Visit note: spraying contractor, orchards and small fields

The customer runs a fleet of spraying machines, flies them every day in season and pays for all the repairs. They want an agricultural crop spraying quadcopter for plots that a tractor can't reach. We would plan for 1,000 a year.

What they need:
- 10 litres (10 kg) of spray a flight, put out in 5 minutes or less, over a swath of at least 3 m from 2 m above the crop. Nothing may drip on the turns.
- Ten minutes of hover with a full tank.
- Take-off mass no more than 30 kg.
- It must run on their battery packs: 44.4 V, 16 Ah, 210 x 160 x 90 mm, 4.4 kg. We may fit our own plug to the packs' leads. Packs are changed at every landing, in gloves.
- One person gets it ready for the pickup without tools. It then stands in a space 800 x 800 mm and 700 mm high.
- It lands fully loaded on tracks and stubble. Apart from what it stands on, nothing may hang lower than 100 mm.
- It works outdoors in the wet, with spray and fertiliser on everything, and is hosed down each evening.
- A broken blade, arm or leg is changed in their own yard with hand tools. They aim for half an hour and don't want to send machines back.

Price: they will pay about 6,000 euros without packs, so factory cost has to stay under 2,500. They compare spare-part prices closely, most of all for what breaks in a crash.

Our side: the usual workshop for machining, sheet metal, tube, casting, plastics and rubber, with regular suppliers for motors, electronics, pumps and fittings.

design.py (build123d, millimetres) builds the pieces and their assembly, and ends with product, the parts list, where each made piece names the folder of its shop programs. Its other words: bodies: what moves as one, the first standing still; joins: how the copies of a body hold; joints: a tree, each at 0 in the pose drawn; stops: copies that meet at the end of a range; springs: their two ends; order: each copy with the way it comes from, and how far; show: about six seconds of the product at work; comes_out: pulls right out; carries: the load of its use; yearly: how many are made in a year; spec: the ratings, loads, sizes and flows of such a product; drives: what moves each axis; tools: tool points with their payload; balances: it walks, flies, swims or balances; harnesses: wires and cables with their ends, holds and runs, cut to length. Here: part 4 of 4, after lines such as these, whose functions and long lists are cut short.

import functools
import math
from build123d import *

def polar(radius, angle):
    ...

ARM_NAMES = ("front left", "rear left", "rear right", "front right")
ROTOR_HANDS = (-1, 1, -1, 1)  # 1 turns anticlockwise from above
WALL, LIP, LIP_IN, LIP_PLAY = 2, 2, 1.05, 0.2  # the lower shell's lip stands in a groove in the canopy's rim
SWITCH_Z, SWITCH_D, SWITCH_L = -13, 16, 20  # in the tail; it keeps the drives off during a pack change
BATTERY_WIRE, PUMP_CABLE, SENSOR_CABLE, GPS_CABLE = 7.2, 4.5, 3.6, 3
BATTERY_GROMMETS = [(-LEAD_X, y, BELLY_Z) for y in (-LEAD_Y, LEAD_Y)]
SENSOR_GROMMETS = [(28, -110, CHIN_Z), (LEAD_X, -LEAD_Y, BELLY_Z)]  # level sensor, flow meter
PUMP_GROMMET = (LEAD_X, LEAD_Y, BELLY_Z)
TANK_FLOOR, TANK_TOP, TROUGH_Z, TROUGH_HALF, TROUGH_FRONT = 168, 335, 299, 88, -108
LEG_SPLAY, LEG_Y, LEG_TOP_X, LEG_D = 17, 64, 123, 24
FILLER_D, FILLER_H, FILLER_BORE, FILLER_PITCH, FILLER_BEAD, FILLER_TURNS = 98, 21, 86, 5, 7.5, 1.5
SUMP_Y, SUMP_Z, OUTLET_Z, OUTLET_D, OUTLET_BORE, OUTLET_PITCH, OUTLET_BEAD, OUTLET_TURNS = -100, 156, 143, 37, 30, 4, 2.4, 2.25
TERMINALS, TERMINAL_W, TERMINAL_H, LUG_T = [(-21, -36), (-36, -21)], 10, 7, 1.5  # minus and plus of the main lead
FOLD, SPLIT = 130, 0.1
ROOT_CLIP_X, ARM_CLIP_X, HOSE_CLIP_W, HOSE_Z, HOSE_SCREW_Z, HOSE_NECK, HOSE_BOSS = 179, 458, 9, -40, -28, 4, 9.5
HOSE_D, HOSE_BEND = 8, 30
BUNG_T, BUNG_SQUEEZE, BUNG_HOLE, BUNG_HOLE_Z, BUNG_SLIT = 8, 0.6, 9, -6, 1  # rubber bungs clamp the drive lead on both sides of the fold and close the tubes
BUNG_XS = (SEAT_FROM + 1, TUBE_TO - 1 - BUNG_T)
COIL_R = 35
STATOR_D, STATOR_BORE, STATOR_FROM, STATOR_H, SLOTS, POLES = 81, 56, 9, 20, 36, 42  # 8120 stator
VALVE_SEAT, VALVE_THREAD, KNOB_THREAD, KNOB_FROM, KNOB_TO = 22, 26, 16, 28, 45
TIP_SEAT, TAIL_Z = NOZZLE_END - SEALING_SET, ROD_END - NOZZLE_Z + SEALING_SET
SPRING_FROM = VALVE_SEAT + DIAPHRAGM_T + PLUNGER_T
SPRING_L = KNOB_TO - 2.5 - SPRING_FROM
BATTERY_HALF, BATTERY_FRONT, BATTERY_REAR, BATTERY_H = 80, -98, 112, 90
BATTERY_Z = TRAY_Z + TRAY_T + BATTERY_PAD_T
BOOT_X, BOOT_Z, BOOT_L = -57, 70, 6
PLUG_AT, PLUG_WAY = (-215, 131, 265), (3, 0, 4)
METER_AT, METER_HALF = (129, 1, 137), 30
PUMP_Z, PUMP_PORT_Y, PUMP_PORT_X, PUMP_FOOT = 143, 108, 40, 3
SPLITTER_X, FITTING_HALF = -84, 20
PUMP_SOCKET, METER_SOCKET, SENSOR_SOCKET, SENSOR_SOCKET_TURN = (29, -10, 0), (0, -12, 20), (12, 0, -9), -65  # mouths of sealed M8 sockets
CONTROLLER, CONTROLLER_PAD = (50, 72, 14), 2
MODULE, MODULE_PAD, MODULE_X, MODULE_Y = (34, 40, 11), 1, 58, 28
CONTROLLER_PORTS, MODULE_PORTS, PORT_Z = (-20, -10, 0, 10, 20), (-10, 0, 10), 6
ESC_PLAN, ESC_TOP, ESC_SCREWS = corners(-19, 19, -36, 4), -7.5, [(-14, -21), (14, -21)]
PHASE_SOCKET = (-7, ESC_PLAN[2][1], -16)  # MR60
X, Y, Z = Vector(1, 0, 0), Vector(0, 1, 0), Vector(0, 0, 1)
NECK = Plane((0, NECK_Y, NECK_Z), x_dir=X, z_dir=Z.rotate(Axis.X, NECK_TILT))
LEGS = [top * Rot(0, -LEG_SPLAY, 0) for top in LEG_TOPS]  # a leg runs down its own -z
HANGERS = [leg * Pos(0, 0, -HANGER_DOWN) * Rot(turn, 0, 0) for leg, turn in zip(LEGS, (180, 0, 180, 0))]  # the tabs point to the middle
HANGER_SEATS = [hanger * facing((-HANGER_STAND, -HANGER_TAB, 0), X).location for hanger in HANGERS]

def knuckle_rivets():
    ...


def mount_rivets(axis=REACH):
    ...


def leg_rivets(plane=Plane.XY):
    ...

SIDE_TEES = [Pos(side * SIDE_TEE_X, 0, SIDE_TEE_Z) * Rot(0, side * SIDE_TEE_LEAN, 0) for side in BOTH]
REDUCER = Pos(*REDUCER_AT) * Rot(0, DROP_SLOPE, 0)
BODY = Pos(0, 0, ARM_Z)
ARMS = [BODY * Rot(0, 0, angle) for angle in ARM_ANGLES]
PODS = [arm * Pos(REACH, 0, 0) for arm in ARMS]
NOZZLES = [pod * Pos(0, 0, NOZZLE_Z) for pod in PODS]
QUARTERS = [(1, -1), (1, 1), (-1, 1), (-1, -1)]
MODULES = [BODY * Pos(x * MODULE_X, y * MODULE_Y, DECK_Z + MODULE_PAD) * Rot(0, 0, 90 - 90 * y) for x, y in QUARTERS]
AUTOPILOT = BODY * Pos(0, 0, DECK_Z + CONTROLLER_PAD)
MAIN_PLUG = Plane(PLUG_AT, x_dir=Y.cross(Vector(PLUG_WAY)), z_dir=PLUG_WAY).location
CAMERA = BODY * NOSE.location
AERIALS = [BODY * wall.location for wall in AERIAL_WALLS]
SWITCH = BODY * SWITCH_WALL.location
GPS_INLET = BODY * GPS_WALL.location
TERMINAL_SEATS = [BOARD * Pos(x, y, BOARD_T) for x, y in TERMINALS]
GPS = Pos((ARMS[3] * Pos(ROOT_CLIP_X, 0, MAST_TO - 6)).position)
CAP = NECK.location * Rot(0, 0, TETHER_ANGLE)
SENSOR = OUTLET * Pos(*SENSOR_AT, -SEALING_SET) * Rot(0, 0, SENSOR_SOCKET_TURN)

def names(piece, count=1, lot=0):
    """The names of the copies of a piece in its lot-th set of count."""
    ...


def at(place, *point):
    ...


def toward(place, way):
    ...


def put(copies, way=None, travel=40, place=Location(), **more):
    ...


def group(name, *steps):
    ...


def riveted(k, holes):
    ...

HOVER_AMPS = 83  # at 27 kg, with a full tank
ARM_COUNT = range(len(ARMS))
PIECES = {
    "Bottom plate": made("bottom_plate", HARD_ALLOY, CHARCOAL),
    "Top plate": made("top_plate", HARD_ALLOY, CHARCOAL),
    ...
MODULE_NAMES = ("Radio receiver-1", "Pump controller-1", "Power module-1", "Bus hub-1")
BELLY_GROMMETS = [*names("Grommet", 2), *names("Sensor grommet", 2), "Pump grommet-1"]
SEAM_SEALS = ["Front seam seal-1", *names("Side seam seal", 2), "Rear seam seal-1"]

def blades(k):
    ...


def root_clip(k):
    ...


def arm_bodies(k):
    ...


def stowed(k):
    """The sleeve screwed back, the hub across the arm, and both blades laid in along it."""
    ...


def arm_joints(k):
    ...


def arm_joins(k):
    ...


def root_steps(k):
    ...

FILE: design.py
def arm_steps(k):
    n, arm = k + 1, ARMS[k]
    lower, upper = [[f"Bearing outer ring-{j}", f"Bearing inner ring-{j}"] for j in (2 * n - 1, 2 * n)]
    return [group(f"bell {n}", put(f"Rotor yoke-{n}"), put(f"Rotor magnets-{n}", Z), put(f"Bell cap-{n}", Z), put(f"Rotor shaft-{n}", Z, 60)),
            group(f"motor {n}", put(f"Stator base-{n}"), put([f"Motor stator-{n}", f"Stator winding-{n}"], Z), put(upper, -Z), put([f"Bearing spacer-{n}", f"Shaft spacer-{n}"], -Z), put(lower, -Z),
                  put(f"Wave washer-{n}", Z), put(f"@bell {n}", Z, 50), put(f"Shaft circlip-{n}", -Z, 10), put(f"Bearing retainer-{n}", -Z), put(names("Retainer screw, thread lock", 3, k), -Z)),
            group(f"nozzle {n}", put([f"{piece}-{n}" for piece in ("Nozzle body", "Diaphragm", "Valve plunger", "Valve nut", "Valve spring", "Valve knob")]),
                  *[put(f"{piece}-{n}", -Z) for piece in ("Tip gasket", "Nozzle screen", "Spray tip", "Nozzle cap")], *[put(f"{piece}-{n}", Z) for piece in ("Tail washer", "Hose tail", "Drop rod")],
                  put(f"Drop hose-{n}", in_place="threaded"), put(f"Rod screw-{2 * n}", -Y, 20, arm)),  # the hose goes on its tail just before the rod is pushed home
            group(f"arm {n}", put(f"Arm hinge-{n}"), put(f"Arm tube-{n}", X, 100, arm), *riveted(k, knuckle_rivets()), put(f"Cable funnel-{n}", -X, 60, arm), put(f"Lock sleeve-{n}", X, 390, arm),
                  put(f"Arm hose clip-{n}", X, 210, arm), put(f"Arm clip screw-{n}", Y, 20, arm), put(f"Motor mount-{n}", -Z), *riveted(k, mount_rivets()),
                  put(f"Lamp lens-{n}", -Z), put(f"Rod flange-{n}", -Z), put(names("Flange screw, thread lock", 4, k), -Z, 60),
                  put(f"@nozzle {n}", -Z, 50), put(f"Rod screw-{2 * n - 1}", -Y, 60, arm), put(f"Hose reducer-{n}", -X, 14, arm * REDUCER)),
            put(f"@arm {n}", X + Y * 0.02, 90, arm), put(f"Hinge bolt-{2 * n - 1}", Z, 60), put(f"Hinge nut-{2 * n - 1}", -Z, 15),
            put(f"Speed controller-{n}", Z), put(names("Controller screw, thread lock", 2, k), -Z, 20),
            put(f"Root bung-{n}", -X, 12, arm), put(f"Arm bung-{n}", path=[toward(arm, X * 10), [0, 0, 40]]), put(f"Clamp cap-{n}", Z), put(names("Clamp screw, thread lock", 4, k), Z),
            put(f"@motor {n}", Z, 50), put(names("Motor screw, thread lock", 4, k), -Z, 40)]


def landing_steps(side):
    pair = (2 * side, 2 * side + 1)
    steps = [group(f"leg {k + 1}", put(f"Leg-{k + 1}"), put(f"Tank hanger-{k + 1}", Z, 200, LEGS[k]), put(names("Hanger screw, thread lock", 2, k), Y, 20, HANGERS[k]),
                   put(f"Leg socket-{k + 1}", Z, 50, LEGS[k]), *riveted(k, leg_rivets()), put(names("Compression limiter", 3, k), -Z, 10)) for k in pair]
    front, middle, rear = names("Foot sleeve", 3, side)
    tees = [step for k in pair for step in (put(f"Inner tee half-{k + 1}", -X, 30, LEGS[k]), put(f"@leg {k + 1}", X, 40, LEGS[k]), put(f"Outer tee half-{k + 1}", X, 30, LEGS[k]),
                                            put(names("Tee screw, thread lock", 5, k), X, 20, LEGS[k]))]
    return [*steps, group(f"landing frame {side + 1}", put(f"Skid-{side + 1}"), put(middle, Y, 310), *tees, put(front, -Y, 110), put(rear, Y, 110)),
            put(f"@landing frame {side + 1}", -Z, 150), put(names("Socket screw, nylon patch", 6, side), -Z, 18), put(names("Socket nut", 2, side), Z, 15)]


def propeller_steps(k):
    washers = names("Blade washer", 4, k)
    return [group(f"propeller {k + 1}", put(f"Propeller hub-{k + 1}"), put(names("Blade bush", 2, k), Z), put(washers[::2], Z), put(blades(k), Z), put(washers[1::2], Z),
                  put(f"Hub plate-{k + 1}", Z), put(names("Blade bolt", 2, k), Z), put(names("Blade nut", 2, k), -Z)),
            put(f"@propeller {k + 1}", Z), put(names("Hub screw, thread lock", 4, k), Z)]


TANK_STEPS = [
    group("outlet", put("Outlet cap-1"), put("Outlet plate-1", Z), put("Elbow washer-1", -Z), put("Outlet elbow-1", -Z), put("Sensor washer-1", -Z), put("Level sensor-1", -Z, 60), put("Sensor nut-1", Z),
          put("Strainer-1", Z), put("Outlet gasket-1", Z)),
    group("filler", put("Filler cap-1"), put("Filler gasket-1", -Z, 30, CAP), put("Vent plug-1", Z, 15, CAP), put("Breather valve-1", -Z, 30, CAP)),
    group("tank", put("Tank-1"), *[put(f"Hanger insert-{k + 1}", Z, 15, seat) for k, seat in enumerate(HANGER_SEATS)], put(names("Tray insert", 4), Z), put(names("Pump insert", 4), -Z),
          put("@outlet", -Z, 48, lead=OUTLET_PITCH, at=[0, SUMP_Y, OUTLET_Z]), put(["Pump-1", "Pump shaft-1"], -Z), put(names("Pump screw, thread lock", 4), -Z), put("Battery tray-1", Z, 50), put(names("Tray screw, thread lock", 4), Z),
          put(names("Battery pad", 2), Z), put("@filler", Z, 30, CAP, lead=FILLER_PITCH, at=list(NECK.origin))),
    put("@tank", -Z, 380), *[put(f"Tank screw, thread lock-{k + 1}", X, 20, hanger) for k, hanger in enumerate(HANGERS)],
    put("Sump hose-1", in_place="threaded"), put("Flow meter-1", Y, 15), put("Suction hose-1", in_place="threaded"), put("Delivery hose-1", -X, 15), put("Hose tee-3", -X, 15),
    put("Left feed hose-1", in_place="threaded"), put("Right feed hose-1", in_place="threaded"), *[put(f"Hose tee-{k + 1}", Z, 15, tee) for k, tee in enumerate(SIDE_TEES)]]

ORDER = [
    put("Bottom plate-1"), put(names("Board standoff", 4), Z), put(names("Standoff screw, thread lock", 4), -Z),
    group("board", put("Distribution board-1"), put(names("Power terminal", 2), Z)), put("@board", Z), put(names("Deck standoff", 4), Z),
    *[step for k in ARM_COUNT for step in root_steps(k)], put(names("Bottom plate screw, thread lock", 8), -Z),
    group("belly", put("Lower shell-1"), put(BELLY_GROMMETS, Z, 10), put("GPS grommet-1", -Z, 10, GPS_INLET),
          put(["Camera-1", "Camera lens-1", *names("Camera lamp glass", 2)], Z, 30, CAMERA), put(names("Camera screw, nylon patch", 2), -Z, 12, CAMERA)),
    put("@belly", -Z, 70), *landing_steps(0), *landing_steps(1), put(names("Terminal screw, nylon patch", 2), Z, 15),
    *[step for k, place in enumerate(AERIALS) for step in (put(f"Aerial-{k + 1}", Z, 20, place), put(f"Aerial nut-{k + 1}", -Z, 10, place))],
    put("Tail switch-1", Z, 30, SWITCH), put("Switch nut-1", -Z, 22, SWITCH),
    *[step for k in ARM_COUNT for step in arm_steps(k)],
    put("Top plate-1", Z), put(names("Top plate screw, thread lock", 16), Z),
    group("deck", put("Deck hatch-1"), put(["Controller pad-1", *names("Module pad", 4)], Z), put(["Flight controller-1", *MODULE_NAMES], Z)), put("@deck", Z), put(names("Deck screw, thread lock", 4), Z),
    put("Mast-1", Z), put("GPS antenna-1", Z),
    group("canopy", put("Canopy-1"), put(names("Canopy insert", 4), -Z), put(SEAM_SEALS, -Z, 10)), put("@canopy", Z, 60), put(names("Canopy screw", 4), -Z, 80), *TANK_STEPS,
    *[step for k in ARM_COUNT for step in propeller_steps(k)],
    put("Battery-1", Y, 300), put(names("Battery strap", 2), in_place="threaded")]  # the straps are laid in under the tray and closed last


def end(copy, by, place, point, out, row=X, **more):
    return {"on": copy, "by": by, "at": at(place, *point), "out": toward(place, out), "row": toward(place, row), **more}


def controller_port(x, side, pins, **more):
    return end("Flight controller-1", f"JST GH {pins}", AUTOPILOT, (x, side * CONTROLLER[1] / 2, PORT_Z), side * Y, keyed="marked sleeve", **more)


def module_port(k, x, pins, **more):
    return end(MODULE_NAMES[k], f"JST GH {pins}", MODULES[k], (x, MODULE[1] / 2, PORT_Z), Y, keyed="marked sleeve", **more)


def module_lead(k, y):
    """Leaves the module's outer side."""
    side = QUARTERS[k][0]
    return end(MODULE_NAMES[k], "lead", Pos(MODULES[k].position), (side * MODULE[0] / 2, y, PORT_Z), side * X, Y)


def outlet(ref, **more):
    return {"board": "Distribution board-1", "ref": ref, **more}


def main_plug(out, mate, **more):
    """One half of the anti-spark pair."""
    return {"by": "AS150", "at": list(PLUG_AT), "out": toward(MAIN_PLUG, out), "row": toward(MAIN_PLUG, X), "mates": mate, **more}


def hold(copy, place, point, along, **more):
    return {"by": copy, "at": at(place, *point), "along": toward(place, along), **more}


def through_belly(grommet, spot):
    return hold(grommet, BODY * Pos(spot), (0, 0, WALL / 2), -Z)


def way(place, *points):
    return [at(place, *point) for point in points]


def cable(kind, d, start, finish, *cores, pins=(1, 2, 3, 4)):
    """Cores are (net, colour, amps), from the start's pins in turn to these pins of the finish."""
    return {"kind": kind, "d": d, "from": start, "to": finish, "cores": [[net, str(k + 1), str(pins[k]), colour, amps] for k, (net, colour, amps) in enumerate(cores)]}


def lead(name, after, start, route, finish, wires=(), cables=(), cover=None):
    """A harness of one run; wires are (net, size and colour, amps), pin to pin."""
    run = ["a", *route, "b"]
    return {"name": name, "after": after, "ends": {"a": start, "b": finish}, "runs": [{"via": run, "cover": cover} if cover else run], "cables": list(cables),
            "wires": [[net, f"a.{k + 1}", f"b.{k + 1}", size, amps] for k, (net, size, amps) in enumerate(wires)]}


def supply(net, size, amps):
    return [("GND", f"{size} silicone black", amps), (net, f"{size} silicone red", amps)]


def signals(*nets):
    return [(net, f"AWG28 silicone {colour}", 0.02) for net, colour in zip(nets, ("white", "yellow"))]


def can_wires(amps):
    """DroneCAN on JST GH 4: supply, high, low, ground."""
    ground, plus = supply("+5V", "AWG26", amps)
    return [plus, *signals("CAN_H", "CAN_L"), ground]


def sensor_cable(net, start, finish):
    """Three-pole M8 to IEC 60947-5-2: pin 3 is ground, 1 the supply and 4 the signal."""
    return cable("3x0.14 cable", SENSOR_CABLE, start, finish, ("GND", "blue", 0.02), ("+5V", "brown", 0.02), (net, "black", 0.01), pins=(3, 1, 4))


def drive_harnesses(k):
    n, arm, pod, (x, y) = k + 1, ARMS[k], PODS[k], QUARTERS[k]
    driver, side = f"Speed controller-{n}", ARM_NAMES[k].capitalize()
    inlet = (ESC_PLAN[0][0], -4, -12)
    slack = [(170, -12, 0), (225, 10, 0), (290, -3, 0), *[(365 + 35 * j, *polar(11, 90 * j)) for j in range(7)]]  # a loose coil gives what the fold takes
    tee = (1 - x) // 2
    return [
        {"name": f"{side} drive", "after": driver,
         "ends": {"board": outlet(f"J{n + 1}", keyed="by reach"), "controller": controller_port(10 * x, y, 2, after="@deck"), "driver": end(driver, "lead", pod, inlet, -X, Y)},
         "holds": {name: hold(bung, arm, (start + BUNG_T / 2, 0, BUNG_HOLE_Z), X, after=bung) for name, bung, start in zip(("root", "arm"), (f"Root bung-{n}", f"Arm bung-{n}"), BUNG_XS)},
         "runs": [["board", 50, "root"], {"via": ["controller", 125, *way(BODY, (11 * x, 60 * y, 36), (18 * x, 69 * y, 22), (50 * x, 62 * y, 0)), "root"], "cover": "twisted"},
                  {"via": ["root", 585, *way(arm, *slack), "arm"], "cover": "braid"}, ["arm", 35, "driver"]],
         "wires": [["GND", "board.1", "driver.1", "AWG12 silicone black", HOVER_AMPS / 4], ["VBAT", "board.2", "driver.2", "AWG12 silicone red", HOVER_AMPS / 4],
                   [f"PWM{n}", "controller.2", "driver.3", "AWG26 silicone white", 0.02], ["GND", "controller.1", "driver.4", "AWG26 silicone black", 0.02]]},
        lead(f"{side} phases", f"Clamp cap-{n}", end(driver, "MR60", pod, PHASE_SOCKET, Y, fitted_in_place=True), [85, *way(pod, (7, 31, -16), (19, 17, -16), (27, 6, -13))],
             end(f"Stator winding-{n}", "lead", pod, (COIL_R, 0, STATOR_FROM - 2.5), -Z, Y, pitch=4.7),
             [(f"{phase}{n}", f"AWG12 silicone {colour}", 29) for phase, colour in zip("UVW", ("black", "yellow", "blue"))]),
        {"name": f"{side} hose",
         "ends": {"tee": end(f"Hose tee-{tee + 1}", "fitting", SIDE_TEES[tee], (0, y * FITTING_HALF, 0), y * Y), "reducer": end(f"Hose reducer-{n}", "fitting", pod * REDUCER, (2 - FITTING_HALF, 0, 0), -X, Y)},
         "holds": {name: {"by": clip, "at": at(arm, radius, 0, HOSE_Z), "along": toward(arm, X)} for name, clip, radius in (("root", root_clip(k), ROOT_CLIP_X), ("arm", f"Arm hose clip-{n}", ARM_CLIP_X))},
         "runs": [["tee", 320, [180 * x, 44 * y, 250], [178 * x, 44 * y, 290], [152 * x, 44 * y, 335], [116 * x, 66 * y, 388], [102 * x, 96 * y, 430], "root", 290, "arm", 185, "reducer"]],
         "cables": [{"kind": "clear PU hose 8x5.5", "d": HOSE_D, "from": "tee", "to": "reducer"}]}]


def main_lug(k):
    """Its wire leaves toward its grommet."""
    top, (x, y, _) = (TERMINAL_SEATS[k] * Pos(0, 0, TERMINAL_H)).position, BATTERY_GROMMETS[k]
    return end(f"Power terminal-{k + 1}", "ring M5", Pos(top), (0, 0, 0), Vector(x - top.X, y - top.Y).normalized(), Z, fitted_in_place=True)


def spray_lead(name, start, inside, wall, outside, plug, cores):
    """Leaves the body through a grommet of its own, and ends in a sealed plug on the tank."""
    return {**lead(name, "@deck", start, [*inside, "wall", *outside], plug, cables=[cores]), "holds": {"wall": wall}}


def aerial_lead(k, y, *route):
    return lead(f"Aerial {k + 1}", "@deck", module_lead(0, y), route, end(f"Aerial-{k + 1}", "solder", AERIALS[k], (0, 0, -9), -Z), cables=[{"kind": "coax", "d": 1.2, "from": "a", "to": "b"}])


# Rails: VBAT, 44.4 V from the battery, 83 A in hover with a full tank, by the main plug (pulling it cuts all drives) and AWG6 to the distribution board's terminals.
#   VPUMP (fuse 5 A) and VAUX (fuse 3.15 A) leave the board on XT30 and AWG18. The power module makes +5V (1 A) and +12V (0.7 A) from VAUX.
# Rotors: a speed controller in each pod, 21 A in hover and 58 A for seconds at full speed, on XT60 and AWG12, with a twisted PWM pair; sensorless, no brake.
#   The phases, on MR60 and AWG12, carry 29 A at the rated torque and 60 A for seconds.
# Pump: pump controller, three phases of 1.5 A. Flow meter and level sensor: inputs of the flight controller, on +5V.
# GPS and compass: CAN through the bus hub, on +5V. Camera and aerials: the radio receiver, on +12V. The radio disarms the drives.
# Tail switch: an input of the power module, which reports it over CAN; the flight controller heeds it only while the drives stand still.
HARNESSES = [
    *[harness for k in ARM_COUNT for harness in drive_harnesses(k)],
    {"name": "Main lead", "after": "@landing frame 2",
     "ends": {"minus": main_lug(0), "plus": main_lug(1), "b": main_plug(-Z, "Battery lead.b")},
     "holds": {**{f"wall {k + 1}": through_belly(f"Grommet-{k + 1}", spot) for k, spot in enumerate(BATTERY_GROMMETS)}, "pair": {"at": [-100, 55, 405], "along": [-0.65, 0.65, -0.4]},
               "relief": {"tie": "Leg-3", "at": at(LEGS[2], 0, -LEG_D / 2 - 8, -120), "along": toward(LEGS[2], -Z)}},
     "runs": [["minus", 54, "wall 1", 112, "pair"], ["plus", 54, "wall 2", 68, "pair"], ["pair", 100, [-140, 88, 385], "relief", 245, [-195, 90, 290], [-246, 90, 240], [-260, 110, 212], "b"]],
     "wires": [["GND", "minus.1", "b.1", "AWG6 silicone black", HOVER_AMPS], ["VBAT", "plus.1", "b.2", "AWG6 silicone red", HOVER_AMPS]]},
    lead("Battery lead", "Battery-1", end("Battery-1", "lead", Pos(0, 0, BATTERY_Z), (BOOT_X, BATTERY_REAR + BOOT_L, BOOT_Z), Y, Z), [205, [-95, 160, 365], [-160, 140, 325]],
         main_plug(Z, "Main lead.b"), supply("VBAT", "AWG6", HOVER_AMPS)),
    lead("Pump supply", "Top plate-1", outlet("J6", keyed="by reach"), [145, *way(BODY, (60, 10, 18), (100, 30, 14), (111, 34, 26), (98, 36, 35))], module_lead(1, 8), supply("VPUMP", "AWG18", 1.5), cover="twisted"),
    lead("Auxiliary supply", "Top plate-1", outlet("J7", keyed="by reach"), [175, *way(BODY, (-30, 38, 19), (-100, 36, 14), (-111, 34, 26), (-98, 36, 35))], module_lead(2, 8), supply("VAUX", "AWG18", 0.4), cover="twisted"),
    lead("Controller supply", "@deck", module_port(2, 10, 4), [50], controller_port(-20, 1, 4), can_wires(1), cover="twisted"),
    lead("Tail switch lead", "@deck", module_port(2, -10, 3), [170, *way(BODY, (-66, 66, 35), (-46, 94, 34), (-32, 114, 24), (-28, 102, 4), (-12, 88, -11))],
         end("Tail switch-1", "lead", SWITCH, (0, 0, -SWITCH_L), -Z), [("GND", "AWG28 silicone black", 0.02), *signals("SAFE", "FLY")], cover="twisted"),
    lead("Pump command", "@deck", module_port(1, -10, 2), [50], controller_port(20, 1, 2), signals("GND", "PWM5"), cover="twisted"),
    lead("Bus", "@deck", module_port(3, -10, 4), [50], controller_port(-20, -1, 4), can_wires(0.3), cover="twisted"),
    lead("Radio link", "@deck", module_port(0, 10, 3), [50], controller_port(20, -1, 3), [("GND", "AWG28 silicone black", 0.02), *signals("SBUS", "TELEMETRY")], cover="twisted"),
    lead("Radio supply", "Top plate-1", module_port(2, 0, 2), [310, *way(BODY, (-55, 64, 36), (-42, 69, 20), (10, 55, 18), (100, -34, 15), (110, -40, 28), (84, -66, 34))], module_port(0, -10, 2),
         supply("+12V", "AWG26", 0.7), cover="twisted"),
    lead("Camera lead", "@deck", end("Camera-1", "lead", CAMERA, (0, 0, 0), -Z), [145, *way(BODY, (6, -111, -4), (26, -107, 26), (52, -80, 34))], module_port(0, 0, 3),
         cables=[cable("3x0.14 cable", 3, "a", "b", ("GND", "black", 0.4), ("+12V", "red", 0.4), ("VIDEO", "yellow", 0.01))]),
    {**lead("GPS lead", "GPS antenna-1", end("GPS antenna-1", "lead", GPS, (6, -24, 0), -Z),
            [170, *way(BODY, (-112, -160, 50), (-96, -164, 4)), "wall", 150, *way(BODY, (-68, -109, -4), (-50, -100, 6), (-34, -110, 22), (-42, -96, 32), (-56, -70, 36))],
            module_port(3, 0, 4, fitted_in_place=True),
            cables=[cable("4x0.08 twisted pair cable", GPS_CABLE, "a", "b", ("+5V", "red", 0.2), ("CAN_H", "white", 0.02), ("CAN_L", "yellow", 0.02), ("GND", "black", 0.2))]),
     "holds": {"wall": hold("GPS grommet-1", GPS_INLET, (0, 0, -WALL / 2), -Z)}},
    aerial_lead(0, 12, 140, *way(BODY, (108, 0, 26), (110, 50, -6))),
    aerial_lead(1, 4, 360, *way(BODY, (108, -22, 26), (90, -26, 16), (0, -40, 18), (-90, -10, 12), (-110, 50, -6))),
    spray_lead("Level sensor lead", controller_port(0, -1, 3, fitted_in_place=True), [150, *way(BODY, (2, -68, 27), (20, -100, 0), (28, -110, -30))], through_belly("Sensor grommet-1", SENSOR_GROMMETS[0]),
               [415, [60, -150, 375], [85, -185, 290], [80, -195, 170], [55, -190, 130]], end("Level sensor-1", "M8 3", SENSOR, SENSOR_SOCKET, X, Y, after="@tank"), sensor_cable("LEVEL", "a", "b")),
    spray_lead("Flow meter lead", controller_port(0, 1, 3, fitted_in_place=True), [205, *way(BODY, (2, 68, 30), (30, 50, 12), (66, -10, 8))], through_belly("Sensor grommet-2", SENSOR_GROMMETS[1]),
               [330, [110, -22, 385], [155, -20, 320], [174, -20, 265], [150, -20, 220]], end("Flow meter-1", "M8 3", Pos(METER_AT), METER_SOCKET, Z, after="Flow meter-1", keyed="marked sleeve"),
               sensor_cable("FLOW", "a", "b")),
    spray_lead("Pump lead", module_lead(1, -8), [150, *way(BODY, (106, 18, 33), (112, 16, 14), (80, 22, 0))], through_belly("Pump grommet-1", PUMP_GROMMET),
               [420, [110, 10, 385], [155, -8, 320], [174, -10, 265], [130, -24, 205], [95, -20, 152]],
               end("Pump-1", "M8 4", Pos(0, 0, PUMP_Z), PUMP_SOCKET, X, Y, after="@tank", fitted_in_place=True),
               cable("3x0.5 cable", PUMP_CABLE, "a", "b", ("PUMP_U", "black", 1.5), ("PUMP_V", "yellow", 1.5), ("PUMP_W", "blue", 1.5)))]


def spin(turns):
    return {**{f"{side} rotor": 360 * turns * hand for side, hand in zip(ARM_NAMES, ROTOR_HANDS)}, "pump": 360 * turns}


def folded(angle):
    return {f"{side} fold": angle for side in ARM_NAMES}


PARKED = {joint: value + spin(6).get(joint, 0) for k in ARM_COUNT for joint, value in stowed(k).items()}

product = {
    "name": "Agricultural crop spraying quadcopter drone",
    "yearly": 1000,
    "pieces": PIECES,
    "bodies": {"frame": [], **{name: copies for k in ARM_COUNT for name, copies in arm_bodies(k).items()}, "filler cap": ["Filler cap-1", "Filler gasket-1", "Vent plug-1", "Breather valve-1"],
               "pump shaft": ["Pump shaft-1"]},
    "joins": [*[join for k in ARM_COUNT for join in arm_joins(k)], *[[f"Foot sleeve-{k + 1}", f"Skid-{k // 3 + 1}", "press"] for k in range(6)],
              *[[grommet, "Lower shell-1", "snap"] for grommet in (*BELLY_GROMMETS, "GPS grommet-1")], *[[cord, "Canopy-1", "glue"] for cord in SEAM_SEALS],
              *[[terminal, "Distribution board-1", "solder"] for terminal in names("Power terminal", 2)],
              ["Controller pad-1", "Deck hatch-1", "glue"], ["Flight controller-1", "Controller pad-1", "glue"], ["Mast-1", "Mast clamp-1", "glue"], ["GPS antenna-1", "Mast-1", "glue"],
              ["Vent plug-1", "Filler cap-1", "press"], ["Breather valve-1", "Vent plug-1", "press"], ["Filler gasket-1", "Filler cap-1", "press"],
              *[[strip, "Battery tray-1", "glue"] for strip in names("Battery pad", 2)],
              *[[f"{piece} hose-1", end, "press"] for piece, ends in {
                  "Sump": ("Outlet elbow-1", "Flow meter-1"), "Suction": ("Flow meter-1", "Pump-1"), "Delivery": ("Pump-1", "Hose tee-3"), "Left feed": ("Hose tee-3", "Hose tee-1"),
                  "Right feed": ("Hose tee-3", "Hose tee-2")}.items() for end in ends],  # held by the collets of push-in sockets
              *[[strap, held, "tie"] for strap in names("Battery strap", 2) for held in ("Battery-1", "Battery tray-1")]],  # hook and loop
    "joints": [*[joint for k in ARM_COUNT for joint in arm_joints(k)],
               {"name": "pump", "type": "hinge", "on": "frame", "moves": "pump shaft", "at": [0, 0, PUMP_Z], "axis": Y},
               {"name": "filler cap", "type": "screw", "on": "frame", "moves": "filler cap", "at": NECK.origin, "axis": NECK.z_dir, "pitch": FILLER_PITCH, "range": [0, 1440], "comes_out": True}],
    "stops": [{"joint": f"{side} fold", "at": FOLD, "between": [f"Arm hinge-{k + 1}", f"Root hinge-{k + 1}"]} for k, side in enumerate(ARM_NAMES)],
    "springs": [{"copy": f"Valve spring-{k + 1}", "from": [f"{side} valve", at(NOZZLES[k], -SPRING_FROM, 0, 0)], "to": [f"{side} arm", at(NOZZLES[k], -SPRING_FROM - SPRING_L, 0, 0)]}
                for k, side in enumerate(ARM_NAMES)],
    "drives": [*[{"joint": f"{side} rotor", "by": [f"Motor stator-{k + 1}", f"Rotor magnets-{k + 1}"], "rated": 2.4, "peak": 5, "speed": 4400 * 6} for k, side in enumerate(ARM_NAMES)],
               {"joint": "pump", "by": ["Pump-1", "Pump shaft-1"], "rated": 0.15, "peak": 0.3, "speed": 3000 * 6}],
    "tools": [{"on": "Tank-1", "at": [0, 0, TROUGH_Z], "payload_kg": 10}],
    "balances": True,
    "carries": [{"on": ["Tank-1"], "newtons": 100}],
    "harnesses": HARNESSES,
    "order": ORDER,
    "show": [{"move": spin(6), "seconds": 3.5, "steady": True}, {"move": PARKED, "seconds": 1.2}, {"move": folded(FOLD), "seconds": 1.8}],
    "spec": {"grams": 15000,
             "volts": 44.4, "watts": 3700, "run_hours": 0.17, "use": "outdoor, wet", "rpm": 3000,
             "flows": [{"of": "water", "bar": 0, "in": [0, SUMP_Y, TANK_FLOOR + 20], "out": [PUMP_PORT_X - 20, PUMP_PORT_Y, PUMP_Z], "bore": 3},
                       {"of": "water", "bar": 3, "in": [20 - PUMP_PORT_X, PUMP_PORT_Y, PUMP_Z], "out": at(SIDE_TEES[0], 0, FITTING_HALF - 2, 0), "bore": 5},
                       {"of": "water", "bar": 3, "in": at(PODS[0] * REDUCER, 0, 0, 0), "out": at(NOZZLES[0], 2 - VALVE_SEAT, 0, 6.5), "bore": 2},  # down to the diaphragm, and on from it
                       {"of": "water", "bar": 3, "in": at(NOZZLES[0], 2 - VALVE_SEAT, 0, 0), "out": at(NOZZLES[0], 0, 0, TIP_SEAT - 4), "bore": 1}]},
}
